**Hand-over note: low-voltage switchboard with withdrawable units**

I visited a maker of packaged plant rooms. They fit one distribution board per room and will order about 200 a year. Today a failed outgoing breaker stops the whole building while an electrician works on a dead board. They want to swap any unit in minutes.

**Electrical**
- Two supplies from below, normal and standby, 1250 A each, 400 V, 50 Hz, three-phase. They must never both be closed.
- Seven outgoing circuits: one of 100 A, four of 200 A, two of 400 A. Diversity 0.6.
- Fault level 50 kA for 1 s, 105 kA peak.
- IEC 61439, indoor, IP30, room up to 40 °C.
- Metering on every circuit, and a data line to the building system.

**Use**
- An outgoing unit comes out with the rest of the board live, without tools, and only when switched off. Pull at most 200 N.
- The supply breakers must also come out at the front.
- Switching handles of the outgoing units between 0.2 and 2.0 m above the floor.

**Room**
- Two cast-in floor channels, centre lines 938 mm apart, for M12 anchors, with the cable trench between them.
- 2.3 m of free length along the channels.
- The board comes in endways through a door 1.2 m wide and 2.45 m high.
- The hoist limits it to 1,200 kg without site cables.
- There is a passage behind, used only when the board is dead.
- Each supply arrives as two single cores of 400 mm² a phase. The 400 A circuits leave in single cores of 240 mm², the others in four-core cables.

**Money**
- Works cost up to €32,000 a board, and no more than €150,000 for tooling in all.

## Design

**What the loads ask for**

The outgoing circuits add up to 100 + 4 × 200 + 2 × 400 = 1,700 A. At a diversity of 0.6 that is 1,020 A, so one 1250 A supply carries the board. The fault is harder. At 105 kA peak, two bars 110 mm apart push each other with 2 × 10⁻⁷ × 105,000² / 0.11 = 20 kN per metre, and at 70 mm apart with 31.5 kN. Bar supports, more than bar sections, shape the inside.

**Two stacks of the same height**

Two withdrawable air breakers need 880 mm of height each, 1,760 mm in all. Seven drawers of 160, 4 × 240 and 2 × 320 mm also make 1,760 mm. One column for everything would be 3,520 mm tall, against a door of 2.45 m. A section for each supply and one for the feeders would take 3 × 1,000 mm plus gaps, against 2.3 m of length. So I stack the breakers in one 1,000 mm section and the drawers in another, 20 mm apart.

The cables could end behind the bars. That adds the cable room's 387 mm to a depth of 1,073 mm, and 1,460 mm does not pass a 1.2 m door. They go beside the units instead, behind a front door of their own. The sills' anchor holes lie 938 mm apart for the floor channels, each under a 30 mm hole for the socket.

**A frame without dies**

There are 18 uprights in a board, 3,600 a year. A roll-formed profile would use tooling money that the moulded parts need. The uprights are folded from 2 mm DC01 steel, 50 × 25 mm, with 5 mm holes at 20 mm pitch, and welded in a jig. Laser and press brake make the other steel sheet parts too. The rails that hold the cables are folded from S355 steel: in a full fault those for the supplies reach about 200 N/mm², at which DC01 may take a set, while S355 yields only at 355 N/mm².

Welded frames vary, so shelves, troughs and cleats are folded 1.5 mm short of the frame and float there on shoulder screws. Doors and outer skin parts are powder-coated. Most steel partitions inside are galvanised and 1.5 mm thick, a quarter lighter than at 2 mm, which helps with the hoist limit.

**Copper from the cables to the jaws**

- Cable bars, breaker links and risers are 60 × 10 mm: 1250 / 600 = 2.1 A/mm².
- The main bars are two 60 × 10 mm bars a phase, in five clamps at most 340 mm apart. Held firmly at one end of that span and loosely at the other, a phase sees 20 × 340² / 8 = 289,000 N·mm. On 2,000 mm³ that is 145 N/mm², against some 200 for half-hard copper. The pull between a phase's own two bars comes on top, so this needs a test.
- Behind the drawers stand three copper angles of 50 × 30 × 5 mm, 375 mm². The two lowest bays draw 800 A: 2.1 A/mm². Above them a 50 × 10 mm feed link backs each angle and brings it to 875 mm².

The angles run 1,777 mm and our tin bath takes 1,500 mm, so each is in two lengths, spliced by its feed link and a tapped steel strip. Laminate combs hold the angles every 275 mm low down, and up to 420 mm apart where the links double them.

**A drawer that moves only when off**

A fixed breaker on bolted bars fails the first wish of the brief, as the bars would have to be dead. Each moulded-case breaker therefore sits in a drawer with six sprung jaws of 2 mm beryllium copper, three for the supply and three for the outgoing blades.

The handle turns an 8 mm square shaft with a cam. From on to off, the cam's slot holds a 14 mm bolt down in the shelf. Turned 45° past off, it lifts the bolt by 8 mm and the drawer is free. The shelf has holes for service, test at 35 mm and isolated at 60 mm. Between holes the bolt cannot drop, and the handle cannot return to on.

At test the jaw tips stand 13 mm in front of the bars, while the earth blade is still in its jaw. A wedge on the drawer's base opens a nylon shutter over the fixed contacts, and a spring closes it. At 321 mm two leaf catches stop the drawer until both thumbs press them. Leaves 1.5 mm thick would need about 35 N from each thumb while the hands carry the drawer, which could make someone drop it. They are 1.2 mm thick, which brings this to 35 × (1.2 / 1.5)³ = 18 N.

**One board behind seven bays**

The drawers need an insulating back with openings for the jaws. A moulded cassette for each bay would need large moulds in three sizes. A single routed sheet of 10 mm GPO-3 laminate serves all seven bays and needs no mould, so the tooling limit decides for it. The same router cuts combs, clamps, braces and barriers. Moulds are kept for parts that repeat: shutters, jaw hoods, blade adapters, terminal boots, instrument plates and pulls. Two breaker frames, 250 and 400 A, keep these to at most two sizes each, except the hoods, which differ between supply and outgoing side and so need four moulds.

**Two supplies, one closed**

Each air breaker is racked 56 mm by a screw and then drawn 340 mm on its rails. Its closing coil is fed only while the other breaker is open or racked out. Two Bowden cables between the cradles also bar closing by hand.

**Bought parts**

Air breakers with cradles, moulded-case breakers, rotary handles, control plugs, meters, transformers, locks, terminals and screws are bought. The air breakers are rated for 65 kA and the drawers' breakers for 50 kA.

**Order of assembly**

1. Weld and coat the frames, and couple them.
2. Fit gland plates and earth bar.
3. Fit the feeder section's bus wall with its bars, then the neutral bar.
4. Fit the breaker section's walls, shelves, cradles and risers, then the main bars across both sections.
5. Fit headers, guards and end covers, and put in the air breakers.
6. Screw in the drawers' shelves and push in the drawers, then fit the doors.
7. Close the rear and the roof last, so that the bar joints stay in reach.

**Check against the brief**

- Length 2.3 m: met, 2,020 mm.
- Door 1.2 × 2.45 m: met, 1,073 mm over padlock tabs and rear screws, 2,205 mm over roof screws.
- Floor channels and M12 anchors: met, 938 mm and 14 mm holes.
- Mass 1,200 kg: met. The design figure is 950 kg, but the pieces as drawn add up to 1,084 kg, so I plan lifting with that.
- Handles 0.2 to 2.0 m: met, 210 to 1,968 mm with the grip in any position.
- Seven circuits and 0.6 diversity: met, 1,020 A against 1250 A. That the bars carry 1250 A isn't shown by their section: temperature rise at 40 °C, with about 1,200 W of losses, is to be tested.
- IEC 61439, with 50 kA for 1 s and 105 kA peak: to be tested.
- IP30: vent slots are 2.4 mm wide against the 2.5 mm probe; the whole board is to be tested.
- Swap live, without tools, only when off: met by the cam, bolt and shutter. That it takes only minutes is to be timed.
- Pull of 200 N: to be tested; I estimate 150 N.
- Supply breakers out at the front: met, 396 mm of travel for blades that reach 341 mm into the frame.
- Supplies never both closed: met by contacts and cables; to be proved on each board.
- Metering and data: met, with an ammeter on every circuit and a monitor in each section. The building's data line comes from the feeder section's monitor only. It gives the total current, and each drawer's ammeter reads one phase; I have to ask the buyer whether that is enough.
- Site cables: met for the supplies, the four-core cables and the single cores of the 400 A circuits. Each of these circuits has five M40 knock-outs in the feeder gland plate, as four would leave a separate earth core without a gland.
- Works cost of €32,000 and tooling of €150,000: not costed. Folded frames, routed laminate and only two breaker frames serve both, but bought parts must be priced and the 13 moulds quoted before release.

**Where it is weakest**

- The two lowest bays hang on angles without a feed link, which leaves little room for larger circuits there. In a 1 s fault these carry 50,000 / 375 = 133 A/mm², and stay under the usual 200 °C only from a start below some 70 °C. If they run warmer, the feed links must reach further down.
- Bar joints can be retorqued only from the rear with the board dead.
- The catches' leaves are thin for the thumbs' sake. That they still stop a hard pull has to be tested with the heaviest drawer.

design.py (build123d, millimetres) builds the pieces and their assembly, and ends with product, the parts list, where each made piece names the folder of its shop programs. Its other words: bodies: what moves as one, the first standing still; joins: how the copies of a body hold; joints: a tree, each at 0 in the pose drawn; stops: copies that meet at the end of a range; loops: pins that close a linkage; couples: gears, screws, belts and cables; followers: pushed along until they touch; springs: their two ends; cables: drawn only; order: each copy with the way it comes from, and how far; show: about six seconds of the product at work; bends: pressed aside as the other moves; yearly: how many are made in a year; spec: the ratings, loads, sizes and flows of such a product; tools: tool points with their payload; harnesses: wires and cables with their ends, holds and runs, cut to length. Part 1 of 6:

FILE: design.py
"""Low-voltage withdrawable switchgear: a section with two air breakers and a section with seven drawers."""

from collections import defaultdict, namedtuple
from contextlib import contextmanager
from math import atan, cos, radians, sin, sqrt, tan

from build123d import *


# x runs from a section's left side, y back from the face of its frame, z up from the floor.
X, Y, Z = Vector(1, 0, 0), Vector(0, 1, 0), Vector(0, 0, 1)
UP = (Align.CENTER, Align.CENTER, Align.MIN)
DOWN = (Align.CENTER, Align.CENTER, Align.MAX)

# Sections
WIDTH, DEPTH, HEIGHT = 1000, 1000, 2200
SECTION_GAP = 20
BREAKER_X, FEEDER_X = SECTIONS = (0, WIDTH + SECTION_GAP)
LINEUP = FEEDER_X + WIDTH
SHEET, THIN = 2, 1.5
LONG_BEND_R = 2.5  # inside radius of uprights and bus duct, air-bent on a die of 16
DRAFT = 1
FIT_GAP = 1.5  # what is folded to go between two welded members is so much short, and floats on shoulder screws at that end
SHOULDER_THREAD, SHOULDER, SHOULDER_HEAD, SHOULDER_HOLE = (6, 9), (8, 5), (13, 3), 8.5  # across and long

# Frame
GRID, GRID_HOLE, GRID_FIRST, GRID_LAST = 20, 5, 100, 2100
POST_WEB, POST_LEG = 50, 25
RAIL_WEB, SILL_LEG = 80, 50
FRAME_D, FRAME_H = DEPTH - SHEET, HEIGHT - SHEET
LEFT_WEB, MID_WEB = SHEET + POST_LEG, 586
RIGHT_WEB = WIDTH - LEFT_WEB
WEBS = ((LEFT_WEB, X), (MID_WEB, -X), (RIGHT_WEB, -X))
WALL_Y = 430  # rear face of the middle row of uprights
REAR_Y = FRAME_D - POST_WEB
POST_YS = (POST_WEB / 2, WALL_Y - POST_WEB / 2, FRAME_D - POST_WEB / 2)
LEG_HOLE = 13
LEG_XS = (LEFT_WEB - LEG_HOLE, MID_WEB + LEG_HOLE, RIGHT_WEB + LEG_HOLE)
COVER_ZS = (120, 740, 1360, 1980)
WALL_ZS = (*COVER_ZS[:3], 1900)
RAIL_ZS = (RAIL_WEB / 2, FRAME_H - RAIL_WEB / 2)
TIE_ZS, LOW_TIE_ZS = (800, 1500), {BREAKER_X: 200, FEEDER_X: 440}
RAIL_END, RAIL_HOLE, RAIL_PITCH = 50, 9, 4 * GRID
RAIL_END_YS = (POST_WEB + RAIL_END, REAR_Y - RAIL_END)
CLEAT_W, CLEAT_HOLE = 40, 17
CLEAT_ZS = {"Lower cleat": (RAIL_WEB, TIE_ZS[0] - RAIL_WEB / 2), "Upper cleat": (TIE_ZS[1] + RAIL_WEB / 2, FRAME_H - RAIL_WEB)}  # the rails' faces
HEAD_XS, SILL_HOLE = (150, 850), 30
SILL_YS = (SILL_HOLE, FRAME_D - SILL_HOLE)
ANCHOR, ANCHOR_ACCESS, ANCHOR_XS = 14, 30, (90, WIDTH - 90)  # a socket reaches each anchor from above
SCREEN_GAP = 0.5  # round the ears of the bus screens
LIFT_W, LIFT_H, LIFT_X, LIFT_THREAD = 20, 25, 12.5, 12

# Covers and partitions
VENT_L, VENT_W, VENT_PITCH = 80, 2.4, (100, 8)
VENT_XS, REAR_VENT_ZS, ROOF_VENT_YS, WALL_VENT_ZS = (300, 790), (250, 1860), (250, 890), (120, 575)
FLOOR_Z, FLOOR_EDGE, FLOOR_LAP = RAIL_WEB + SHEET, 42, 12
SHELF_TOP, SHELF_LIP, SHELF_LEG = 5, 11, 34
CABLE_WALL_X = MID_WEB - THIN
HATCH, HATCH_R, HATCH_Y, HATCH_Z, TOP_HATCH_Z = (60, 80), 15, 300, 690, 2070
TROUGH_Z, TROUGH_LIP = 1950, 45
WALL_Z, WALL_TOP, WALL_EDGE, BOARD = 100, TROUGH_Z - 1, 4, 10
POLE_WINDOW, RISER_WINDOW_W = (300, 220), 290
ROUTED_R, RELIEF, SMALL_RELIEF = 3.5, 4.5, 3  # corners in laminate: round, or drilled out where a bar's edge lies
WALL_RIGHT = MID_WEB + POST_LEG - 2
COLLAR_RIM, SPACER_D = 25, 30
BUS_WINDOW, EARTH_WINDOW = (530, 2015, 850, 2116), (48, 95, 200, 155)
COLLAR_BOLTS = ((490, 2070), (240, 125))
COUPLING_BOLTS = (*((y, z) for y in RAIL_END_YS for z in RAIL_ZS), *COLLAR_BOLTS)
PILOT, CLEAR_4_8, CLEAR_6_3, CLEAR_M10 = 3.8, 5.5, 7, 11

# Cable compartments
GLAND_PLATE, GLAND_T, GLAND_WINDOW = (596, 433, 972, 945), 3, (613, 455, 962, 923)
GLAND_SCREWS = [(x, y) for x in (640, 940) for y in (444, 934)]
M40, M50, M63, KNOCK_OUT_SLIT, KNOCK_OUT_TAB = 40.3, 50.3, 63.3, 2.4, 2  # EN 62444
CONTROL_GLAND, CONTROL_GLAND_AT = M40, (720, 270)
CORE_PITCH, INCOMER_NEUTRALS = 70, ((650, 795), (650, 865), (730, 795), (730, 865))  # two cores of 400 mm2 a phase; neutral and earth
FEEDER_CORES = [(x, y) for x in (872, 932) for y in (500, 560, 670, 730)]  # single cores of 240 mm2, for the 400 A feeders
FEEDER_EARTHS = [(x, 790) for x in (872, 932)]  # a separate earth core for each of these
FEEDER_CABLES = ((690, 565), (785, 565), (690, 665), (785, 665), (738, 755))  # four-core cables, for the others
CABLE_RAIL_L, CABLE_RAIL_X, CABLE_CLEAT_HOLE, FEEDER_CLEAT_Y = 404, (MID_WEB + WIDTH) / 2, 15, 615
CABLE_BAR_YS = (830, 680, 530)
CABLE_RAIL_YS = (sum(CABLE_BAR_YS[1:]) / 2, sum(CABLE_BAR_YS[:2]) / 2)  # between the phases
CABLE_RAILS = {BREAKER_X: [(y, z, 1) for z in (LOW_TIE_ZS[BREAKER_X], TIE_ZS[0]) for y in CABLE_RAIL_YS],  # on or under the ties at that height
               FEEDER_X: [(FEEDER_CLEAT_Y, LOW_TIE_ZS[FEEDER_X], -1), *((FEEDER_CLEAT_Y, z, 1) for z in TIE_ZS)]}
GUARD_T, GUARD_LAP, GUARD_EAR, GUARD_NOTCH = 6, 5, 60, (40, 24)
GUARDS = {"Lower guard": ((150, 860), (240, 740)), "Upper guard": ((862, 1945), (980, 1720))}  # the heights of its edges and of its screws
GUARD_HOLE = 8.5  # leaves the guard room to grow when warm
GUARD_Y = WALL_Y - POST_WEB
BOOT_L, BOOT_YS, BOOT_WALL, BOOT_STUD, BOOT_STUD_Y, BOOT_BARB = 150, (-18, 40), 2.5, 7, 16, 0.5

# Doors
FACE_Y, DOOR_DEPTH, SEAM = -22, 20, 4
DOOR_EDGE, COLUMN_SEAM = 10, 598
UNIT_W = COLUMN_SEAM - SEAM / 2 - DOOR_EDGE
UNIT_X = DOOR_EDGE + UNIT_W / 2
DOOR_FOOT, UNITS_Z, UNITS_TOP = 63, 180, 1940
HEADER_H, HEADER_EDGE = 70, 5
HEADER_Z = HEIGHT - HEADER_H
BOSS_D, BOSS_THREAD = 16, 8
BREAKER_BAY = (UNITS_TOP - UNITS_Z) // 2
BREAKER_ZS = (UNITS_Z + BREAKER_BAY, UNITS_Z)
HINGE_IN, HINGE_PIN, HINGE_HEAD, HINGE_LEAD = 7, 4.95, (8, 1), 0.5  # concealed hinges
HINGE_X, HINGE_Y = DOOR_EDGE + HINGE_IN, FACE_Y + HINGE_IN
FORK_H, FORK_T, FORK_REACH, FORK_EYE, FORK_BACK = 42, 3, 26, 9, 30
KNUCKLE_D, KNUCKLE_H, KNUCKLE_EDGE = 10, 35, 0.3
FORK_BORE, KNUCKLE_BORE = 5, 5.1
BOTTOM_HINGES, TOP_HINGES, BREAKER_HINGES, CABLE_HINGES = (105,), (1970, 2058), (120, 760), (300, 1100, 1900)
LOCK_X, CABLE_LOCK_X = 552, 639
BOTTOM_LOCKS, TOP_LOCKS, BREAKER_LOCKS, CABLE_LOCKS = (118,), (2040,), (160, 720), (335, 1100, 1865)
LOCK_HEAD, LOCK_D, LOCK_FLATS, LOCK_L = 28, 22, 20, 18
TONGUE_L, TONGUE_W, TONGUE_T = 45, 18, 4
KEEPER_Y, KEEPER_W = 10, 7  # the slots take the tongues even with the door pushed against the frame
Stay = namedtuple("Stay", "name arm length")  # from the hinge to the door's lug, and from there to the slot
UNIT_STAY, CABLE_STAY = Stay("Door stay", 170, 330), Stay("Cable door stay", 120, 230)
STAY_D, STAY_R, STAY_LEG, STAY_HEAD, STAY_PLAY, STAY_SINK = 6, 9, 12, (10, 2), 0.5, 1.7
STAY_SLOT_Y, STAY_LUG_Y, STAY_LUG_Z, STAY_LUG = 30, -10, 16, (70, 19, 3)

# Instruments; heights are above the seam under their door
METER, METER_CUT, METER_PITCH, METER_Z = 96, 92, 112, 795  # IEC 61554
METER_XS = tuple(UNIT_X + (k - 1.5) * METER_PITCH for k in range(4))
SMALL_METER, SMALL_METER_CUT = 48, 45  # IEC 61554
METER_RIM, SMALL_METER_RIM = 5, 2
METER_CATCH, CLAMP_DEPTH = (20, 12), 14
DEVICE_D, DEVICE_HOLE, DEVICE_HEAD = 22, 22.4, 30  # IEC 60947-5-1
DEVICE_XS, LAMP_Z, BUTTON_Z, BUTTON_TRAVEL = (UNIT_X - 81, UNIT_X + 81), 705, 645, 4
CAM_SWITCH, CAM_SWITCH_AT = 48, (473, 675)
DISPLAY_W, DISPLAY_H, DISPLAY_T, DISPLAY_CUT, DISPLAY_AT = 246, 176, 10, (222, 152), (800, 1690)
KEYPAD_W, KEYPAD_H, KEYPAD_ARCH = 164, 120, 8
SCREEN, SCREEN_Z, STRIP_H, STRIP_Z = (118, 36), 28, 20, -2

# Air breaker, about the middle of its front
ACB_X, ACB_Z, ACB_Y = 349, 310, -34
NOSE_W, NOSE_H, NOSE_D, NOSE_GAP, NOSE_SWING = 276, 358, 88, 2, 8
BEZEL_W, BEZEL_H, BEZEL_T, BEZEL_RIM = 350, 412, 10, 20
BEZEL_SCREWS = [(i * (BEZEL_W / 2 - 10), j * 150) for i in (-1, 1) for j in (-1, 1)]
TRIP, TRIP_Z = (240, 58), 135
TRIP_FIELDS = ((-106, -21, 14, 12), (4, -21, 14, 12), (72, -21, 30, 10), (78, 2, 12, 26), (-50, 4, 80, 28), (38, 4, 46, 24))
LEVER_X, LEVER_W, LEVER_TOP, LEVER_PIVOT = -60, 18, 50, -145
SCOOP_W, SCOOP_D, FIELD, FIELD_Z = 30, 4, (28, 16), -92  # the hollow round the lever, and the field under the contact flag
KEY_X, KEY_W, KEY_Z, FLAG_H, FLAG_Z = 25, 28, 44, 19, -20
CRANK_AT, CRANK_D, RACK_LEAD, RACK_TRAVEL, ACB_DRAW = (84, -140), 16, 4, 56, 340
ACB_W, ACB_TOP, ACB_FOOT, ACB_D = 290, 205, -195, 330
CRADLE_W, CRADLE_TOP, CRADLE_FOOT, CRADLE_T = 324, 236, -225, 3
CRADLE_FRONT, CRADLE_BACK, CRADLE_WALL = 90, 434, 40  # behind the breaker's front
CRADLE_BOLT_X, CRADLE_BOLT_YS, CRADLE_RAIL_GAP = 120, (110, 280), 5
CARRIAGE_T, CARRIAGE_H, CARRIAGE_RAMP, CARRIAGE_GUIDE = 6, 30, 18, 12
SLIDE_XS, SLIDE_ZS, SLIDE_FRONT, SLIDE_BACK = (139, 152), (-190, -170), 86, 370  # the pull-out rails
SLIDE_DRAW, SLIDE_PLAY, SLIDE_STOP = 190, 0.3, (6, 8, 10)
LATCH_Z, LATCH_W, LATCH_L, LATCH_T, LATCH_PIN = -212, 16, 28, 4, 8
SHROUD, SHROUD_WALL, LIFTING_EYE, LIFTING_EYE_AT = (318, 240), 4, 25, (160, -205)
INTERLOCK, INTERLOCK_CABLE = (20, 140, 70), 6  # the lever case on a cradle's right cheek, and its two cables
INTERLOCK_AT = ACB_X + (CRADLE_W + INTERLOCK[0]) / 2, 190
SEAL_W, SEAL_T, BEZEL_BACK = 17, 1, 12
CLUSTER_MOUTH = (64, 24)
CRADLE_SHUTTER_D, CRADLE_SHUTTER_T, CRADLE_SHUTTER_TOP, CRADLE_SHUTTER_DROP = 335, 2.5, 102, 25
POLES = (-90, 0, 90)
BUS_SIDE_Z, CABLE_SIDE_Z, TERMINAL_T, TERMINAL_THREAD = 60, -50, 20, 12
LAP_Y, LAP = 465, 50

# Bars
BAR_W, BAR_T, BAR_R, BAR_HOLE, BOLT_PAIR = 60, 10, 12, 13.5, (-15, 15)
MAIN_YS, MAIN_Z, MAIN_END = (580, 690, 800), 2070, 40
CROSSOVER_Z = 1990
CLAMP_XS, CLAMP_T, CLAMP_L, CLAMP_TOP, CLAMP_BOLT = (190, 530, 810, 1090, 1370), 25, 340, 2120, 150
RISER_Y, RISER_CLAMP_ZS, RISER_CLAMP_H, RISER_CLAMP_BOLT = 903, WALL_ZS[1:], 30, 140
RISER_CLAMP_Y, BEAM_END_T, BEAM_END_L = RISER_Y - 30, 14, 36
BARRIER_BACK = REAR_Y - BEAM_END_T - 1
CABLE_BAR_ENDS, BAR_END_HOLES = ((940, 860, 780), (850, 770, 690)), (20, 60)  # upper and lower; each end stands clear of the one before it
BIG_CT, BIG_CT_X, SMALL_CT, CT_T = (95, 109), 540, (60, 79), 30
BUS_CT_X, BUS_CT_WINDOW = CLAMP_XS[3] - CLAMP_T / 2, (BAR_W + 0.5, 3 * BAR_T + 0.5)
BIG_CT_WINDOW, SMALL_CT_WINDOW = (BAR_W + 0.5, BAR_T + 0.5), (30.5, 20.5)  # the small one passes round the bend of its link
FEED_W, FEED_TOP_BOLT, FEED_OFFSET, FEED_BOLT_X = 50, 1915, 5, 15
VERTICAL_XS, VERTICAL_Y, VERTICAL_LEGS, VERTICAL_ZS = (122, 192, 262), 442, (30, 50), (157.5, 1935)
SPLICE_Z, SPLICE_PITCH, NUT_STRIP = 810, 32, (20, 10)
SPLICE_BOLT_ZS = tuple(SPLICE_Z + (k - 1.5) * SPLICE_PITCH for k in range(3))
VERTICAL_BACK = VERTICAL_Y + VERTICAL_LEGS[1]
COMB_X, COMB_D, COMB_T, COMB_SCREWS, COMB_TAPPED = (84, 307), 90, 25, (157, 285), 18
COMB_ZS = (VERTICAL_ZS[0] + COMB_T / 2, 445, 720, 1050, 1470, 1765)
FOOT_D = 101
BRACE_T, BRACE_RIM, BRACE_R, SLOT_PLAY = 20, 20, 8, 0.6
CORNER_BRACE_Y, LINK_BRACE_Y, END_BRACE_X = 590, 665, 680
FEED_Y, FEED_BRACE, FEED_BRACE_SCREW = VERTICAL_BACK + BAR_T / 2, (306, 40), 141
FEED_BRACE_X = VERTICAL_XS[1] + FEED_OFFSET
FEED_BRACE_SCREWS = [(FEED_BRACE_X + side * FEED_BRACE_SCREW, FEED_Y) for side in (-1, 1)]
DUCT_X, DUCT_D, DUCT_LEG, DUCT_ZS = (82, 309), 104, 18, (140, 1020, 1740)
DUCT_VENT, DUCT_VENT_X, DUCT_VENT_PITCH = (150, 10), 188, 22
DUCT_SCREWS = [(x, z) for x in (DUCT_X[0] - 11, DUCT_X[1] + 11) for z in DUCT_ZS]
EARTH_W, NEUTRAL_Y, NEUTRAL_XS, NEUTRAL_END, INSULATOR_H = 40, 150, (520, 950), 20, 40
LUG_FIRST, LUG_PITCH = 658, 43  # each outgoing circuit has a hole of its own for a 240 mm2 lug
EARTH_BOLT = 8
PE_W, PE_FOOT, PE_RUN_Z, PE_THREAD = 30, 103, 155, 10  # the earth risers of both sections
PE_LUG, PE_LUG_ZS, PE_LUG_THREAD = (115, 60), (900, 1660), 8
CRADLE_PE_X, CRADLE_PE_Z = 155, -175

# Drawers; heights are above the seam under each
DRAWER_HEIGHTS = (160, 240, 240, 240, 240, 320, 320)
DRAWER_ZS = tuple(UNITS_TOP - sum(DRAWER_HEIGHTS[: k + 1]) for k in range(len(DRAWER_HEIGHTS)))
PULL_XS, PULL_Z, PULL_PITCH = (UNIT_X - 251, UNIT_X + 251), 80, 120
PULL_ZS = (PULL_Z - PULL_PITCH / 2, PULL_Z + PULL_PITCH / 2)
PULL_L, PULL_W, PULL_H, PULL_BAR, PULL_FOOT = 144, 14, 35, 10, 17
PULL_FLUTES, PULL_FLUTE_PITCH, PULL_FLUTE_R, PULL_FLUTE_D = 23, 5, 2, 0.5
PULL_THREAD, PULL_TAPPED, SIDE_HOLE = 5, 13, 5.2  # a side's hole clears the pull's screw in front, and takes a tapping screw behind
SHAFT_X, SHAFT, DIAL_D, DIAL_H, DIAL_SCREW = 245, 8, 78, 13, 26
DIAL_DOT, DIAL_DOT_R = 4.5, 33.5
GRIP_L, GRIP_W, GRIP_H, GRIP_SOCKET, TAB, TAB_X = 92, 30, 45, 22, (64, 19), 15
PLATE_X, PLATE_W, PLATE_T, PLATE_WALL, PLATE_BOSS = 439, 162, 10, 2, 9
PLATE_R, PLATE_RIM, PLATE_RIM_H, PLATE_METER_X, PLATE_LAMP_X = 8, 4, 1, -48, 28
PLATE_SKIRT, PLATE_FILLET = 1.8, 0.6
LABEL, LABEL_X, LABEL_DROP = (83, 30), 112, 35
# Behind the drawer fronts
GUIDE_X, GUIDE_H, GUIDE_LEG = LEFT_WEB + FIT_GAP, 24, 14
BASE_W, BASE_LIP, BASE_Z = 544, 19, SHELF_TOP + SHEET
DECK_Z = BASE_Z + THIN
SIDE_X, SIDE_LEG, SIDE_DROP = 64, 20, 10
TRAY_Y, BACK_Y = FACE_Y + SHEET, 404
BRIDGE_Y, BRIDGE_LEG, FIXING_SEAT, DRIVE_H, HUB_D, HUB_L, AUXILIARY_X = 280, 25, 30, 45, 24, 20, 51
LINK_T, LINK_R, RETURN_X, PAD_T = 5, 5, 80, 13
PHASE_BARRIER_L, PHASE_BARRIER_T = 350, 2
OUT_XS, OUT_RUN, BLADE_END, BLADE_HOLES, BLADE_TOOTH = (404, 455, 506), 22, MID_WEB + 65, (15, 45), 15
JAW_T, JAW_R, JAW_W, JAW_L, JAW_SCREW, JAW_LAND, JAW_PRELOAD = 2, 4, 18, 60, -22, (15, 7), 0.8
FINGER, FINGER_SLIT, FINGER_ROOT = 10, 2, 12  # each finger of a jaw finds its own seat on the bar
HOOD_W, HOOD_L, HOOD_WALL, HOOD_SCREW, SHROUD_T = 26, 52, 2, 5, 2.5
NOTCH_ROOT = VERTICAL_Y - BACK_Y - BOARD - 2
ADAPTER_X, ADAPTER_D, ADAPTER_WALL, ADAPTER_EAR, ADAPTER_EAR_X = (385, 573), 40, 2.5, 7, 550
ADAPTER_BOSS_R, ADAPTER_BOSS_H, PLATE_BOSS_R, BOSS_TAPER = 4.4, 9, 3.7, 0.2  # screw bosses, at their roots
BLADE_Y = WALL_Y + BOARD + ADAPTER_D
SHUTTER_T, SHUTTER_TRAVEL, SHUTTER_PLAY, WINDOW_W, WINDOW_OVER = 3, 35, 0.5, 30, 11
SHUTTER_LAP, SHUTTER_RIM, SHUTTER_BRIDGE_Z, SHUTTER_SILL_Z = 3, 14, 140, 36
SHUTTER_Z, SPRING_POST_X, TOP_POST_XS, SHUTTER_SPRING_H = 20, 290, (150, 430), 9
POST_THREAD, POST_LEAD = 5, 0.6
POST_RELIEF, POST_SHOULDER, POST_HEX, POST_NECK, POST_HEAD = (3.8, 1.5), (7, 4), (10, 2.5), (3, 4), (5, 1.5)  # across and long
EYE_X, EYE_FOOT, EYE_BAR, EYE_SPAN, EYE_TAPER, EYE_SEAT = 193, (4, 9.5), 2, 4, 6, 1.6  # the shutter's eye for its spring
SHUTTER_SPRING_XS = (EYE_X + EYE_SEAT, SPRING_POST_X - POST_HEAD[0] / 2)
WEDGE_X, WEDGE_YS, WEDGE_W, WEDGE_R = 332, (474, 530), 46, 5
PLUG_X, PLUG_Z, PLUG, PLUG_L, PLUG_FLANGE, PLUG_BACK, SOCKET_BACK = 338, 90, (12, 72), 58, (24, 96, 3), 16, 50
SOCKET, PLUG_PLAY, PLUG_FLOAT, CLIP, CLIP_BARB, CLIP_LAND = (20, 80), (0.6, 2), 1, (1.2, 2.7), 0.8, 3  # a clip's thickness and stand-off
SWITCH_AT, SWITCH_THREAD, SWITCH_PITCH, SWITCH_BACK = (400, 26), 12, 1, BOARD + 28
CAM_Y, CAM_T, CAM_D, CAM_R, CAM_PIN, CAM_PIN_L, SHAFT_PLAY = 100, 4, 76, 30, 4, 22, 0.4
ON, TRIPPED, RESET, WITHDRAW, CAM_RAMP = 90, 63, -18, -45, (-5, -41)  # the handle's positions, and where the cam lifts the bolt
BOLT_Y, BOLT_D, BOLT_STEM, BOLT_LIFT, BOLT_TIP, BOLT_HOLE = 90, 14, 8, 8, -1, 16
BOLT_LEAD, CAM_PLAY, CAM_PIN_SEAT = 1.5, 1, CAM_PIN - 0.03
BRACKET_DROP, SHOULDER_DROP = 48, 77  # under the shaft
BRACKET_W, BRACKET_SPAN, BRACKET_L, CHEEK_W, CHEEK_HOLE = 26, 42, 78, 30, 8
CHEEK_Y, JOURNAL_D, JOURNAL_L, JOURNAL_LEAD = BOLT_Y + BRACKET_W / 2 + SHEET, 7.8, 4, 0.5
GENEVA_R, GENEVA_PIN, GENEVA_PIN_L, GENEVA_PLAY = 25, 6, 14, 0.3  # the breaker's hub lies one crank radius to the right of the shaft, and one above it
GENEVA_Y, GENEVA_W, GENEVA_GRIP, HUB_NECK = CHEEK_Y + JOURNAL_L + 1, 20, 0.05, 14
CRANK_ANGLE, HUB_RESET, GENEVA_BEND = 110, -9, 6  # where the crank pin stands at off; how far the hub goes past off
POSITIONS, POSITION_NOTCH = (0, 35, 60), (3, 8)  # service, test, isolated
CATCH_Y, CATCH_L, CATCH_W, CATCH_T, CATCH_R, CATCH_RISE = 385, 62, 20, 1.2, 6, 7
CATCH_ROOT, CATCH_KNEE, CATCH_X = 14, 10, SIDE_X - SIDE_LEG / 2
THUMB_XS, THUMB_ROOT, THUMB_STEP, THUMB_L = (12, 22), 42, (48, 60), 130  # the catch's release tab
DRAW = CATCH_Y - CATCH_L - THIN
Coil = namedtuple("Coil", "wire outer active_coils free_length fitted_length ends")
SHUTTER_SPRING = Coil(0.6, 5, 58, 44, SHUTTER_SPRING_XS[1] - SHUTTER_SPRING_XS[0], "hooks")  # 3 N shut, 11 N open
BOLT_SPRING = Coil(1, 11, 8, 36, SHOULDER_DROP - BRACKET_DROP - SHEET, "closed")  # 11 N down, 22 N lifted

# What follows from the frame size of a drawer's breaker: shaft height, instrument plate, rear wall, then the
# breaker's case, pole pitch, fixing holes, terminal place, height, pocket and thread, and the width of the links.
Frame = namedtuple("Frame", "name z plate_h plate_z back_h w l d pitch fixing terminal pad pocket thread link")
LIGHT = Frame("250 A", 96, 106, 88, 150, 105, 161, 86, 35, 55, 71.5, 30, 18, 8, 20)
HEAVY = Frame("400 A", 122, 133, 98, 200, 140, 255, 110, 45, 90, 113.5, 37, 28, 10, 30)
FRAMES = tuple(HEAVY if height == 320 else LIGHT for height in DRAWER_HEIGHTS)

# Control gear
RAIL_W, RAIL_H, RAIL_TROUGH = 35, 7.5, 27  # IEC 60715
CONTROL_L, CONTROL_RAIL_Z, CONTROL_DUCT_ZS, CONTROL_SCREWS = 440, 740, (640, 840), (-200, 200)
CONTROL_DEVICES = (("Voltage breaker", -150), ("Control breaker", -95), ("Terminal strip", 67.5))
FEEDER_RAIL_L, FEEDER_RAIL_Z, FEEDER_RAIL_Y, FEEDER_DUCT_Y, FEEDER_SCREWS = 1840, 1130, 300, 190, (-910, 0, 910)
FEEDER_BLOCK_Z, FEEDER_BREAKER_Z = 130, 1997
WIRE_DUCT, DUCT_PITCH, DUCT_SLOT, DUCT_SILL, LID_T, LID_BARB = (40, 60), 20, 8, 15, 1.2, 0.6
CONTROL_EXITS, FEEDER_EXITS = (-150, -95, -12, 107), (FEEDER_BREAKER_Z, *(z + FEEDER_BLOCK_Z - 10 for z in DRAWER_ZS))
RailDevice = namedtuple("RailDevice", "ways pitch height shoulder nose depth")
SUPPLY_BREAKER, VOLTAGE_BREAKER, CONTROL_BREAKER = (RailDevice(poles, 17.8, 85, 44, 45, 68) for poles in (4, 3, 2))
TERMINAL_BLOCK, TERMINAL_STRIP = (RailDevice(ways, 6.2, 48, 32, 33, 42) for ways in (16, 35))

# What holds the wires; in a bay, heights are above its seam
TIE_SLOT, TIE_PITCH, TIE_HOLE, LIE = (6, 3), 10, 4.5, 7  # a bundle's middle lies so far off what it is tied to
TIE_BAR_W, TIE_BAR_FOOT, TIE_ARM = 16, 18, 80
DOOR_BAR_H, DOOR_BAR_X, DOOR_BAR_L, DOOR_BAR_Z, DOOR_ARM_X = 60, 50, 375, (LAMP_Z + BUTTON_Z) / 2, 85
MONITOR_BAR_L, MONITOR_BAR_Z = 130, 1540
SIDE_BAR_H, SIDE_BAR_L = 16, WALL_Y - POST_WEB - TIE_BAR_FOOT
DRAWER_BAR_H, DRAWER_BAR_T, DRAWER_BAR_X, DRAWER_BAR_Y, DRAWER_TIE_YS = 14, 5, WEDGE_X + WEDGE_W - 5, 80, (250, 180, 100)
DRAWER_EARTH_Y, DRAWER_EARTH_H, EAR_W, RIB_H, RIB_NOSE, WEDGE_GAP, EARTH_JAW_Z = 366, 18, 16, 23, 3, 3, 20.5
LEAD_GROMMET, LEAD_GROMMET_X, BUS_GROMMET_AT = (20, 15), 558, (700, 1994)  # hole and bore
LEAD_Y, LEAD_Z, LEAD_TIE_YS, LEAD_TIE_ZS = 490, 350, tuple(y - 50 for y in CABLE_BAR_YS[:2]), (510, 760)
TRUNK_Y, TRUNK_TIE_ZS, BRIDGE_TIE, INSIDE_TIE_Z = 230, (70, 310, 540, 830), (170, 620), 805
CROSSING_Z, CROSSING_XS, TIE_MOUNT, TIE_MOUNT_ZS = 2075, (710, 880), (14, 10, 5), (1940, 1680)
BAY_TIE_XS, BAY_TIE_Z = (490, 560), 29
SUPPLY_TIE_XS, SUPPLY_TIE_YS = (110, 300, 450, 630), (510, 630, 740)
TAP, TAP_X, BUS_TAP_X, LOW_TAP_X = 5, BIG_CT_X - 15, CLAMP_XS[-1] + MAIN_END - 13, 630
SUPPLY_LANE, CLAMP_TIE_YS = BUS_TAP_X - FEEDER_X, tuple(y - 45 for y in MAIN_YS[1:])
STUD, STUD_L, STUD_X, BOND_Z, CABLE_BOND_Z, BOND_TAP_X = 6, 12, 80, 300, COVER_ZS[0], WIDTH - 45
METER_BACK, LAMP_BACK, OPERATOR_BACK, CAM_SWITCH_BACK, DISPLAY_BACK = 53, 42, 52, 57, 55


# The terminals of the bought units, in each unit's own coordinates

Terminals = namedtuple("Terminals", "by out pins")


def in_row(by, out, names, middle, pitch):
    """Terminals a pitch apart about their middle; the wires leave along out."""
    return Terminals(by, out, {str(name): Vector(middle) + pitch * (k - (len(names) - 1) / 2) for k, name in enumerate(names)})


def meter_pins(size):
    return in_row("fork M4", -Y, "12", (0, 0, -METER_BACK), X * size / 2)


def rail_pins(device, side, x=0):
    """The upper or lower row of a device on a rail."""
    return in_row("ferrule", Y * side, range(1, device.ways + 1), (x, side * device.height / 2, RAIL_H + 0.55 * device.shoulder), X * device.pitch)


def transformer_pins(size, side):
    return in_row("ferrule", X * side, ("S1", "S2"), (side * size[0] / 2, size[1] / 2 - 5, CT_T / 2), Z * 14)


def auxiliary_pins(frame):
    return in_row("ferrule", Z, (13, 14, 98), (AUXILIARY_X, -frame.pitch, frame.d), Y * 8)


LAMP_PINS = in_row("ferrule", -Z, ("X1", "X2"), (0, 0, -LAMP_BACK), X * 10)
OPERATOR_PINS = in_row("ferrule", -Z, (13, 14), (0, 0, -OPERATOR_BACK), Y * 9)
CAM_SWITCH_PINS = in_row("ferrule", -Z, ("L1", "L2", "L3", "V1", "V2"), (0, 0, -CAM_SWITCH_BACK), Y * 7)
DISPLAY_PINS = in_row("ferrule", -Y, range(1, 22), (0, -60, -DISPLAY_BACK - 6), X * 5.5)
CRADLE_PINS = in_row("ferrule", Y, range(1, 25), (0, CRADLE_TOP, -CRADLE_FRONT - 30), -X * 12)
PLUG_PINS = in_row("ferrule", -Z, ("PE", 1, 2, 3, 4), (0, 16, -PLUG_BACK), Y * 7)
SOCKET_PINS = in_row("ferrule", -Z, ("PE", 1, 2, 3, 4), (0, -16, -SOCKET_BACK), -Y * 7)
SWITCH_PINS = in_row("ferrule", -Z, (13, 14), (0, 0, -SWITCH_BACK), X * 8)


# Features that many pieces share. Sheet lies under z = 0 and its flanges hang toward -z.


def at(x, y, z, normal=Z, along=None):
    """A place whose z axis is normal and whose x axis is along."""
    return Plane((x, y, z), along or (Y if normal.X else X), normal).location


def polar(radius, angle):
    return radius * cos(radians(angle)), radius * sin(radians(angle))


def block(x0, y0, z0, x1, y1, z1, mode=Mode.ADD):
    """A box between two corners."""
    with Locations(((x0 + x1) / 2, (y0 + y1) / 2, (z0 + z1) / 2)):
        Box(abs(x1 - x0), abs(y1 - y0), abs(z1 - z0), mode=mode)


def about(x, y, width, height):
    """The corners of a rectangle with its middle at x, y."""
    return x - width / 2, y - height / 2, x + width / 2, y + height / 2


def patches(boxes, radius=0, z=0):
    """A sketch of rectangles, each given by two corners."""
    with BuildSketch(Plane.XY.offset(z)) as sketch:
        for x0, y0, x1, y1 in boxes:
            with Locations(((x0 + x1) / 2, (y0 + y1) / 2)):
                RectangleRounded(x1 - x0, y1 - y0, radius) if radius else Rectangle(x1 - x0, y1 - y0)
    return sketch.sketch


def windows(boxes, radius=0, depth=30):
    extrude(patches(boxes, radius, -depth), 2 * depth, mode=Mode.SUBTRACT)


def drill(diameter, points, plane=Plane.XY, depth=30):
    """Holes that reach depth to both sides of a plane."""
    with Locations(plane), Locations(*points):
        Cylinder(diameter / 2, 2 * depth, mode=Mode.SUBTRACT)


def relieved(boxes, diameter=RELIEF):
    """Windows for bars, their corners drilled out."""
    windows(boxes)
    inset = diameter / 3
    drill(diameter, [(x, y) for x0, y0, x1, y1 in boxes for x in (x0 + inset, x1 - inset) for y in (y0 + inset, y1 - inset)])


def tie_places(points, along):
    """A place to each side of each point, for the tie round a bundle that runs along x or y."""
    return [Vector(point) + Z.cross(along) * side * TIE_PITCH / 2 for point in points for side in (-1, 1)]


def tie_slots(points, along, plane=Plane.XY):
    with Locations(plane), Locations(*tie_places(points, along)):
        Box(*(TIE_SLOT if along == X else TIE_SLOT[::-1]), 3 * SHEET, mode=Mode.SUBTRACT)


def mouths(terminals):
    """The entries of a unit's screw clamps."""
    with Locations(*[at(*pin, terminals.out) for pin in terminals.pins.values()]):
        Cylinder(2.5, 12, mode=Mode.SUBTRACT)


def vents(centres, columns, rows):
    """Fields of slots that keep a 2.5 probe out."""
    with Locations(*centres), GridLocations(*VENT_PITCH, columns, rows):
        Box(VENT_L, VENT_W, 3 * SHEET, mode=Mode.SUBTRACT)


def flange(start, end, height, t, outer):
    """A square bend of that outer radius with its leg, on the edge from start to end of a flat that lies to its left."""
    run = Vector(end) - Vector(start)
    with BuildSketch(Plane(start, run.cross(Z), run)) as section:
        with Locations((0, outer)):
            Circle(outer)
            Circle(outer - t, mode=Mode.SUBTRACT)
        Rectangle(outer, outer, align=Align.MIN, mode=Mode.INTERSECT)
        with Locations((outer - t, outer)):
            Rectangle(t, height - outer, align=Align.MIN)
    extrude(section.sketch, run.length)


def pan(x0, y0, x1, y1, t, left=0, right=0, low=0, high=0, radius=None):
    """A sheet of these outside sizes, with a flange of the given height on each named edge; the inside radius is t unless given."""
    outer = (radius or t) + t
    x0, y0, x1, y1 = x0 + outer * bool(left), y0 + outer * bool(low), x1 - outer * bool(right), y1 - outer * bool(high)
    block(x0, y0, -t, x1, y1, 0)
    corners = [(x0, y0), (x1, y0), (x1, y1), (x0, y1), (x0, y0)]
    for start, end, height in zip(corners, corners[1:], (low, right, high, left)):
        if height:
            flange(start, end, height, t, outer)


def closed_pan(x0, y0, x1, y1, depth):
    """A pan whose side flanges lap over the ends of the other two."""
    pan(x0, y0, x1, y1, SHEET, depth, depth, depth, depth)
    for x in (x0, x1 - SHEET):
        block(x, y0, -depth, x + SHEET, y1, -2.5 * SHEET)
    for y in (y0, y1 - SHEET):
        block(x0 + SHEET + 0.4, y, -depth, x1 - SHEET - 0.4, y + SHEET, -2.5 * SHEET)


def bent(points, t, radius, plane=Plane.XY):
    """The section of a strip whose middle line runs through points, with bends of that inside radius."""
    line = [Vector(p) for p in points]
    ways = [(b - a).normalized() for a, b in zip(line, line[1:])]
    pairs = list(zip([ways[0], *ways], [*ways, ways[-1]]))
    lefts = [Z.cross(a + b) * (t / 2 / (1 + a.dot(b))) for a, b in pairs]
    with BuildSketch(plane) as section:
        Polygon(*[p - n for p, n in zip(line, lefts)], *[p + n for p, n in zip(line, lefts)][::-1], align=None)
        for p, n, (a, b) in list(zip(line, lefts, pairs))[1:-1]:
            inward = n if a.cross(b).Z > 0 else -n
            fillet(section.vertices().sort_by_distance(p + inward)[0], radius)
            fillet(section.vertices().sort_by_distance(p - inward)[0], radius + t)
    return section.sketch


def turned(*profile, mode=Mode.ADD):
    """A body of revolution about z, from (radius, z) corners."""
    with BuildSketch(Plane.XZ) as section:
        Polygon(*profile, align=None)
    revolve(section.sketch, Axis.Z, mode=mode)


def rod(diameter, z0, z1, x=0, y=0, mode=Mode.ADD):
    with Locations((x, y, (z0 + z1) / 2)):
        Cylinder(diameter / 2, abs(z1 - z0), mode=mode)


def hexagon(flats, z0, z1, mode=Mode.ADD):
    with BuildSketch(Plane.XY.offset(z0)) as section:
        RegularPolygon(flats / 2, 6, major_radius=False)
    extrude(section.sketch, z1 - z0, mode=mode)


# Frame: folded channels, welded in a jig. Uprights lie along x, measured from the floor.


def make_upright(z0, z1, leg_holes=(), keepers=(), earthed=False):
    """An upright with the 20 grid in its web; the one between the doors has slots for the locks' tongues, and those in front take the earth bar."""
    grid = [z for z in range(GRID_FIRST, GRID_LAST + 1, GRID)]
    with BuildPart() as part:
        pan(z0, -POST_WEB / 2, z1, POST_WEB / 2, SHEET, low=POST_LEG, high=POST_LEG, radius=LONG_BEND_R)
        drill(GRID_HOLE, [(z, 0) for z in grid])
        if keepers:
            edge = KEEPER_Y - POST_WEB / 2
            windows([(z - 14, edge, z + 38, edge + KEEPER_W) for z in keepers], 1)
            drill(RAIL_HOLE, [(COVER_ZS[0], -LEG_HOLE)], Plane.XZ.offset(-POST_WEB / 2), 2 * SHEET)
        elif earthed:
            drill(RAIL_HOLE, [(COVER_ZS[0], -LEG_HOLE)], Plane.XZ)
        else:
            drill(GRID_HOLE, [(z, -LEG_HOLE) for z in sorted({*COVER_ZS, *WALL_ZS, *leg_holes})], Plane.XZ)
    return part.part


def make_front_upright():
    return make_upright(0, FRAME_H, earthed=True)


def make_corner_upright():
    return make_upright(0, FRAME_H)


def make_inner_upright():
    return make_upright(RAIL_WEB, FRAME_H - RAIL_WEB, [z for _, screws in GUARDS.values() for z in screws])


def make_lock_upright():
    return make_upright(RAIL_WEB, FRAME_H - RAIL_WEB, keepers=(*BOTTOM_LOCKS, *TOP_LOCKS, *(z + h for z in BREAKER_ZS for h in BREAKER_LOCKS)))


def stay_travel(stay):
    """How far from the section's side a stay's sliding leg stands with the door shut, and open 90 degrees."""
    lugs = ((HINGE_X + stay.arm, STAY_LUG_Y), (HINGE_X + STAY_LUG_Y - HINGE_Y, HINGE_Y - stay.arm))
    return [x + sqrt(stay.length**2 - (STAY_SLOT_Y - y) ** 2) for x, y in lugs]


def stay_slot(stay, plane):
    """The slot whose end stops a door; the stay's head drops in at the other end."""
    (shut, wide), side = stay_travel(stay), 1
    if stay == CABLE_STAY:
        shut, wide, side = WIDTH - shut, WIDTH - wide, -1
    width, entry = STAY_D + STAY_PLAY, STAY_HEAD[0] + 2 * STAY_PLAY
    with BuildSketch(plane) as slot:
        SlotCenterPoint(((shut + wide) / 2, 0), (wide, 0), width)
        funnel = [(shut - side * 2 * entry, width / 2), (shut, entry / 2)]
        Polygon(*[*((x, -y) for x, y in funnel), *funnel[::-1]][::side], align=None)
        with Locations((shut, 0)):
            Circle(entry / 2)
    extrude(slot.sketch, 2 * SHEET, both=True, mode=Mode.SUBTRACT)


def make_cross_rail(head, stays=()):
    """A rail across the front or rear: a sill has anchor holes, a head rail takes the header's bolts and the roof's screws."""
    with BuildPart() as part:
        pan(LEFT_WEB, -RAIL_WEB / 2, RIGHT_WEB, RAIL_WEB / 2, SHEET, low=SILL_LEG, high=SILL_LEG)
        if head:
            drill(GRID_HOLE, [(x, -SILL_HOLE) for x in HEAD_XS], Plane.XZ, RAIL_WEB)
            drill(RAIL_HOLE, [(x, 0) for x in HEAD_XS])
        else:
            for hole, leg in ((ANCHOR, RAIL_WEB / 2), (ANCHOR_ACCESS, -RAIL_WEB / 2)):
                drill(hole, [(x, -SILL_HOLE) for x in ANCHOR_XS], Plane.XZ.offset(leg))
        for stay in stays:
            stay_slot(stay, Plane((0, RAIL_WEB / 2, -STAY_SLOT_Y), X, Y))
    return part.part


def make_front_sill():
    return make_cross_rail(head=False, stays=(UNIT_STAY, CABLE_STAY))


def make_depth_rail(length):
    count = int((length / 2 - RAIL_END - GRID) // RAIL_PITCH)
    with BuildPart() as part:
        pan(*about(0, 0, length, RAIL_WEB), SHEET, low=POST_LEG, high=POST_LEG)
        drill(RAIL_HOLE, [(side * (length / 2 - RAIL_END), 0) for side in (-1, 1)])
        drill(GRID_HOLE, [(side * (length / 2 - RAIL_END), -CLEAT_HOLE) for side in (-1, 1)], Plane.XZ, RAIL_WEB)
        drill(GRID_HOLE, [(k * RAIL_PITCH, 0) for k in range(-count, count + 1)])
    return part.part


def make_cable_rail():
    """Spans a cable compartment: the cables' cleats go on its legs."""
    count = CABLE_RAIL_L // (2 * GRID) - 2
    grid = [k * GRID for k in range(-count, count + 1)]
    with BuildPart() as part:
        pan(*about(0, 0, CABLE_RAIL_L, POST_WEB), SHEET, low=POST_LEG, high=POST_LEG)
        drill(GRID_HOLE, [(x, 0) for x in grid])
        drill(CLEAR_6_3, [(x, -CABLE_CLEAT_HOLE) for x in grid], Plane.XZ)
    return part.part


def make_bus_screen(x0, x1, ears):
    """Closes the main bars' compartment from the trough's edge to the roof; its ears fill the depth rails."""
    reach, height = POST_LEG - SHEET - SCREEN_GAP, RAIL_WEB - 2 * (SHEET + SCREEN_GAP)
    with BuildPart() as part:
        pan(x0, -RAIL_WEB / 2, x1, RAIL_WEB / 2, SHEET, low=POST_LEG)
        extrude(patches([(x - reach, 2 * SHEET - RAIL_WEB / 2 + SCREEN_GAP, x + reach, height / 2) for x in (x0, x1)[:ears]], SHEET), -SHEET)
    return part.part


def make_unit_screen():
    return make_bus_screen(LEFT_WEB, MID_WEB, ears=1)


def make_cable_screen():
    return make_bus_screen(MID_WEB + POST_LEG, RIGHT_WEB, ears=2)


def make_lifting_block():
    """Takes a DIN 580 M12 eye for transport."""
    with BuildPart() as part:
        Box(LIFT_W, POST_WEB - 2 * SHEET, LIFT_H, align=DOWN)
        drill(LIFT_THREAD, [(0, 0)])
    return part.part


def make_hinge_fork(drilled=True):
    """Its back lies on an upright's web; two hooked arms reach round the door's flange, and are reamed in line after folding."""
    pin, eye = Vector(HINGE_Y, LEFT_WEB - HINGE_X), FORK_EYE / 2
    heel, throat = (pin.X - eye, -FORK_REACH), (pin.X + eye, -2 * FORK_T - 1)
    with BuildPart() as part:
        pan(2 * SHEET, -FORK_H / 2, FORK_BACK, FORK_H / 2, FORK_T, low=FORK_REACH, high=FORK_REACH)
        with BuildSketch(Plane.XZ.offset(FORK_H / 2 - FORK_T), Plane.XZ.offset(-FORK_H / 2)) as arm:
            add(patches([(*heel, 2 * SHEET, throat[1]), (*heel, throat[0], pin.Y)]))
            fillet([arm.vertices().sort_by_distance(corner)[0] for corner in (heel, throat)], FORK_T)
            with Locations(pin):
                Circle(eye)
        extrude(amount=FORK_T)
        if drilled:
            drill(FORK_BORE, [pin], Plane.XZ)
    return part.part


def make_hinge_knuckle():
    """A door's knuckles are lined up on one rod and welded into its corner."""
    with BuildPart() as part:
        Cylinder(KNUCKLE_D / 2, KNUCKLE_H, align=UP)
        chamfer(part.edges().sort_by(Axis.Z)[0], KNUCKLE_EDGE)
        Hole(KNUCKLE_BORE / 2)
        chamfer(part.edges().group_by(Axis.Z)[-1], KNUCKLE_EDGE)
    return part.part


def make_hinge_pin():
    """It hangs by its head, and is lifted out to take the door off."""
    with BuildPart() as part:
        rod(HINGE_PIN, -FORK_H, 0)
        chamfer(part.edges().sort_by(Axis.Z)[0], HINGE_LEAD)
        rod(HINGE_HEAD[0], 0, HINGE_HEAD[1])
    return part.part


def make_stay_lug():
    """Welded on edge to a door's back."""
    width, depth, t = STAY_LUG
    with BuildPart() as part:
        with BuildSketch() as outline:
            with Locations((0, TRAY_Y - STAY_LUG_Y)):
                Trapezoid(width, depth, 45, align=(Align.CENTER, Align.MIN))
            fillet(outline.vertices().group_by(Axis.Y)[-1], STAY_D)
            Circle((STAY_D + STAY_PLAY) / 2, mode=Mode.SUBTRACT)
        extrude(amount=-t)
    return part.part


def stay_path(stay):
    """From the tip of the leg in the door's lug to the head under the slot, which lies at z = 0."""
    slope = atan(STAY_LUG_Z / (stay.length - 2 * STAY_R))
    ends = [(x, z - STAY_SINK, STAY_R * tan(radians(45) + lean / 2)) for x, z, lean in ((0, STAY_LUG_Z, slope), (stay.length, 0, -slope))]
    hook, slider = ([(x, z - STAY_LEG), (x, z + bend)] for x, z, bend in ends)
    with BuildLine(Plane.XZ, mode=Mode.PRIVATE) as path:
        FilletPolyline(*hook, *slider[::-1], radius=STAY_R)
    return path.wire()


def make_stay(stay):
    """A rod that hangs in a door's lug and slides in the shelf or sill; it stops the door at 90 degrees, and lifts out."""
    path, tip = stay_path(stay), -STAY_SINK - STAY_LEG
    with BuildPart() as part:
        with BuildSketch(Plane.XY.offset(STAY_LUG_Z + tip)):
            Circle(STAY_D / 2)
        sweep(path=path)
        rod(STAY_HEAD[0], tip, tip + STAY_HEAD[1], stay.length)
    return part.part


# Covers


def make_end_cover():
    with BuildPart() as part:
        pan(0, 0, DEPTH, HEIGHT, SHEET)
    return part.part


def make_cover_cleat(z0, z1):
    """Welded to an end cover's back, it is screwed to two rails from inside; only the lowest end bears on its rail."""
    stands = z0 == RAIL_WEB
    with BuildPart() as part:
        pan(-CLEAT_W / 2, z0 if stands else z0 + FIT_GAP, CLEAT_W / 2, z1 - FIT_GAP, SHEET, low=POST_LEG, high=POST_LEG)
        for z, hole in ((z0, CLEAR_6_3 if stands else SHOULDER_HOLE), (z1, SHOULDER_HOLE)):
            drill(hole, [(0, -CLEAT_HOLE)], Plane.XZ.offset(-z))
    return part.part


def make_side_sheet():
    """The side toward the other section, with windows for the bars."""
    with BuildPart() as part:
        pan(0, 0, DEPTH, HEIGHT, SHEET)
        windows([BUS_WINDOW, EARTH_WINDOW], 5)
        drill(RAIL_HOLE, COUPLING_BOLTS)
    return part.part

def make_collar(window, bolts):
    """Closes the gap between the sections round a window."""
    ys, zs = zip(window[:2], window[2:], *bolts)
    with BuildPart() as part:
        extrude(patches([(min(ys) - COLLAR_RIM, min(zs) - COLLAR_RIM, max(ys) + COLLAR_RIM, max(zs) + COLLAR_RIM)], 10), SECTION_GAP)
        windows([window], 5)
        drill(RAIL_HOLE, bolts)
    return part.part


def make_bus_collar():
    return make_collar(BUS_WINDOW, [COUPLING_BOLTS[3], COLLAR_BOLTS[0]])


def make_earth_collar():
    return make_collar(EARTH_WINDOW, [COUPLING_BOLTS[0], COLLAR_BOLTS[1]])


def make_coupling_spacer():
    with BuildPart() as part:
        Cylinder(SPACER_D / 2, SECTION_GAP, align=UP)
        Hole(RAIL_HOLE / 2)
    return part.part


REAR_SCREWS = [(x, z) for x in LEG_XS[::2] for z in COVER_ZS]
ROOF_SCREWS = [(x, y) for x in HEAD_XS for y in SILL_YS]
LIFT_POINTS = [(x, y) for x in (LIFT_X, WIDTH - LIFT_X) for y in POST_YS[::2]]
WALL_SCREWS = [(x, z) for x in LEG_XS[:2] for z in WALL_ZS]
TIE_NOTCH = 68, RAIL_WEB + 2
TIE_NOTCHES = [about(x, z, *TIE_NOTCH) for x in (WALL_EDGE, WALL_RIGHT + 8) for z in TIE_ZS]
LOW_TIE_NOTCHES = {x0: about(WALL_RIGHT + 8, z, *TIE_NOTCH) for x0, z in LOW_TIE_ZS.items()}
BARRIER_SCREWS = [((WALL_Y + REAR_Y) / 2 + k * RAIL_PITCH, z) for k in (-2, 2) for z in TIE_ZS]


def make_rear_cover():
    with BuildPart() as part:
        pan(SHEET, 0, WIDTH - SHEET, FRAME_H, THIN)
        drill(CLEAR_6_3, REAR_SCREWS)
        vents([(x, z) for x in VENT_XS for z in REAR_VENT_ZS], 3, 12)
    return part.part


def make_roof():
    with BuildPart() as part:
        pan(SHEET, 0, WIDTH - SHEET, FRAME_D, THIN)
        drill(CLEAR_6_3, ROOF_SCREWS)
        drill(LIFT_THREAD + 1, LIFT_POINTS)
        vents([(VENT_XS[0], y) for y in ROOF_VENT_YS], 4, 10)
    return part.part


def make_header():
    with BuildPart() as part:
        closed_pan(HEADER_EDGE, 0, WIDTH - HEADER_EDGE, HEADER_H, -FACE_Y)
    return part.part


def make_header_boss():
    """Tapped M8; it spans from the header's back to the head rail."""
    with BuildPart() as part:
        Cylinder(BOSS_D / 2, -TRAY_Y, align=UP)
        Hole(BOSS_THREAD / 2)
    return part.part


def make_floor():
    """Lies on both sills and on the rails of the cable compartment, notched for the uprights, the cleats and the anchors."""
    with BuildPart() as part:
        pan(LEFT_WEB + 1, FLOOR_EDGE, RIGHT_WEB + FLOOR_LAP, FRAME_D - FLOOR_EDGE, SHEET)
        uprights = [about(x + POST_LEG / 2, y, POST_LEG + 2, POST_WEB + 2) for x in (MID_WEB, RIGHT_WEB) for y in POST_YS]
        cleats = [about(RIGHT_WEB + POST_LEG / 2, y, POST_LEG + 2, CLEAT_W + 4) for y in RAIL_END_YS]
        windows([*uprights, *cleats, GLAND_WINDOW], 1)
        drill(ANCHOR_ACCESS + 4, [(x, y) for x in ANCHOR_XS for y in SILL_YS])
        drill(RAIL_HOLE, [(x, NEUTRAL_Y) for x in NEUTRAL_XS])
        drill(CONTROL_GLAND, [CONTROL_GLAND_AT])
        drill(GRID_HOLE, GLAND_SCREWS)
    return part.part


def make_gland_plate(entries):
    """Lies on the floor all round. Aluminium, so that single-core cables meet no steel ring; each gland's knock-out hangs on two tabs."""
    with BuildPart() as part:
        extrude(patches([GLAND_PLATE], 5), -GLAND_T)
        drill(CLEAR_6_3, GLAND_SCREWS)
        for gland, points in entries.items():
            with BuildSketch(), Locations(*points):
                Circle(gland / 2)
                Circle(gland / 2 - KNOCK_OUT_SLIT, mode=Mode.SUBTRACT)
                Rectangle(gland + SHEET, KNOCK_OUT_TAB, mode=Mode.SUBTRACT)
            extrude(amount=-GLAND_T, mode=Mode.SUBTRACT)
    return part.part


def make_incomer_gland_plate():
    """The lower breaker's cores rise straight to lugs on both faces of its bars; the upper one's pass to the right of these."""
    upper, lower = ([end - sum(BAR_END_HOLES) / 2 for end in ends] for ends in CABLE_BAR_ENDS)
    cores = [(x, y + side * CORE_PITCH / 2) for y, own in zip(CABLE_BAR_YS, lower) for x in (own, upper[0]) for side in (-1, 1)]
    return make_gland_plate({M50: [*cores, *INCOMER_NEUTRALS]})


def make_feeder_gland_plate():
    return make_gland_plate({M40: [*FEEDER_CORES, *FEEDER_EARTHS], M63: FEEDER_CABLES})


def make_terminal_guard(edges, screws):
    """A clear screen from upright to upright before one incomer's terminals; the monitor's tie bar passes its edge."""
    left, right, bar = MID_WEB + SHEET, RIGHT_WEB + GUARD_LAP, MONITOR_BAR_Z + GRID
    with BuildPart() as part:
        with BuildSketch() as outline:
            add(patches([(left, edges[0], right, edges[1]), *((left, z - GUARD_EAR / 2, WIDTH - SHEET - 1, z + GUARD_EAR / 2) for z in screws)]))
            if edges[0] < bar < edges[1]:
                add(patches([about(right, bar, 2 * GUARD_NOTCH[0], GUARD_NOTCH[1])]), mode=Mode.SUBTRACT)
            fillet(outline.vertices(), 5)
        extrude(amount=GUARD_T)
        drill(GUARD_HOLE, [(x, z) for x in LEG_XS[1:] for z in screws])
    return part.part


# Partitions and shelves


def shelf_screws(seams):
    return [(y, z - GRID) for z in seams for y in POST_YS[:2]]


def make_cable_wall(seams, terminals):
    """Parts the units from the cable compartment; the shelves' screws and the control wires pass through it."""
    with BuildPart() as part:
        pan(KEEPER_Y + KEEPER_W + 1, UNITS_Z - 30, WALL_Y - 4, FRAME_H - RAIL_WEB - 1, THIN)
        drill(CLEAR_6_3, shelf_screws((UNITS_TOP, *seams)))
        if terminals:
            drill(PILOT, [(y, FEEDER_RAIL_Z + z) for y in (FEEDER_RAIL_Y, FEEDER_DUCT_Y) for z in FEEDER_SCREWS])
        else:
            windows([about(HATCH_Y, TOP_HATCH_Z, *HATCH[::-1]), *(about(HATCH_Y, z + HATCH_Z, *HATCH) for z in seams)], HATCH_R)
            tie_slots([(TRUNK_Y, z + h) for z in seams for h in TRUNK_TIE_ZS] + [(HATCH_Y, z + INSIDE_TIE_Z) for z in seams], Y)
            tie_slots([(BRIDGE_TIE[0], z + BRIDGE_TIE[1]) for z in seams], X)
    return part.part


def make_shelf(t, bolt_holes=False):
    """Screwed tight on the right, it floats on the left; it has holes for a drawer's bolt or the slot for a door's stay."""
    with BuildPart() as part:
        pan(LEFT_WEB + FIT_GAP, 0, CABLE_WALL_X, WALL_Y - 1, t, left=SHELF_LEG, right=SHELF_LEG, low=SHELF_LIP)
        for x, hole in ((LEFT_WEB, SHOULDER_HOLE), (CABLE_WALL_X, CLEAR_6_3)):
            drill(hole, shelf_screws([-SHELF_TOP]), Plane.YZ.offset(x))
        if bolt_holes:
            drill(BOLT_HOLE, [(SHAFT_X, BOLT_Y - out) for out in POSITIONS])
        else:
            stay_slot(UNIT_STAY, Plane((0, STAY_SLOT_Y, 0)))
    return part.part


def make_breaker_shelf():
    """The cradles' earth bar and the cables of their interlock pass through it."""
    with BuildPart() as part:
        add(make_shelf(SHEET))
        windows([about(CRADLE_PE_X, PE_Y + BAR_T / 2, PE_W + 4, BAR_T + 4)], 2)
        drill(LEAD_GROMMET[0], [INTERLOCK_AT])
    return part.part
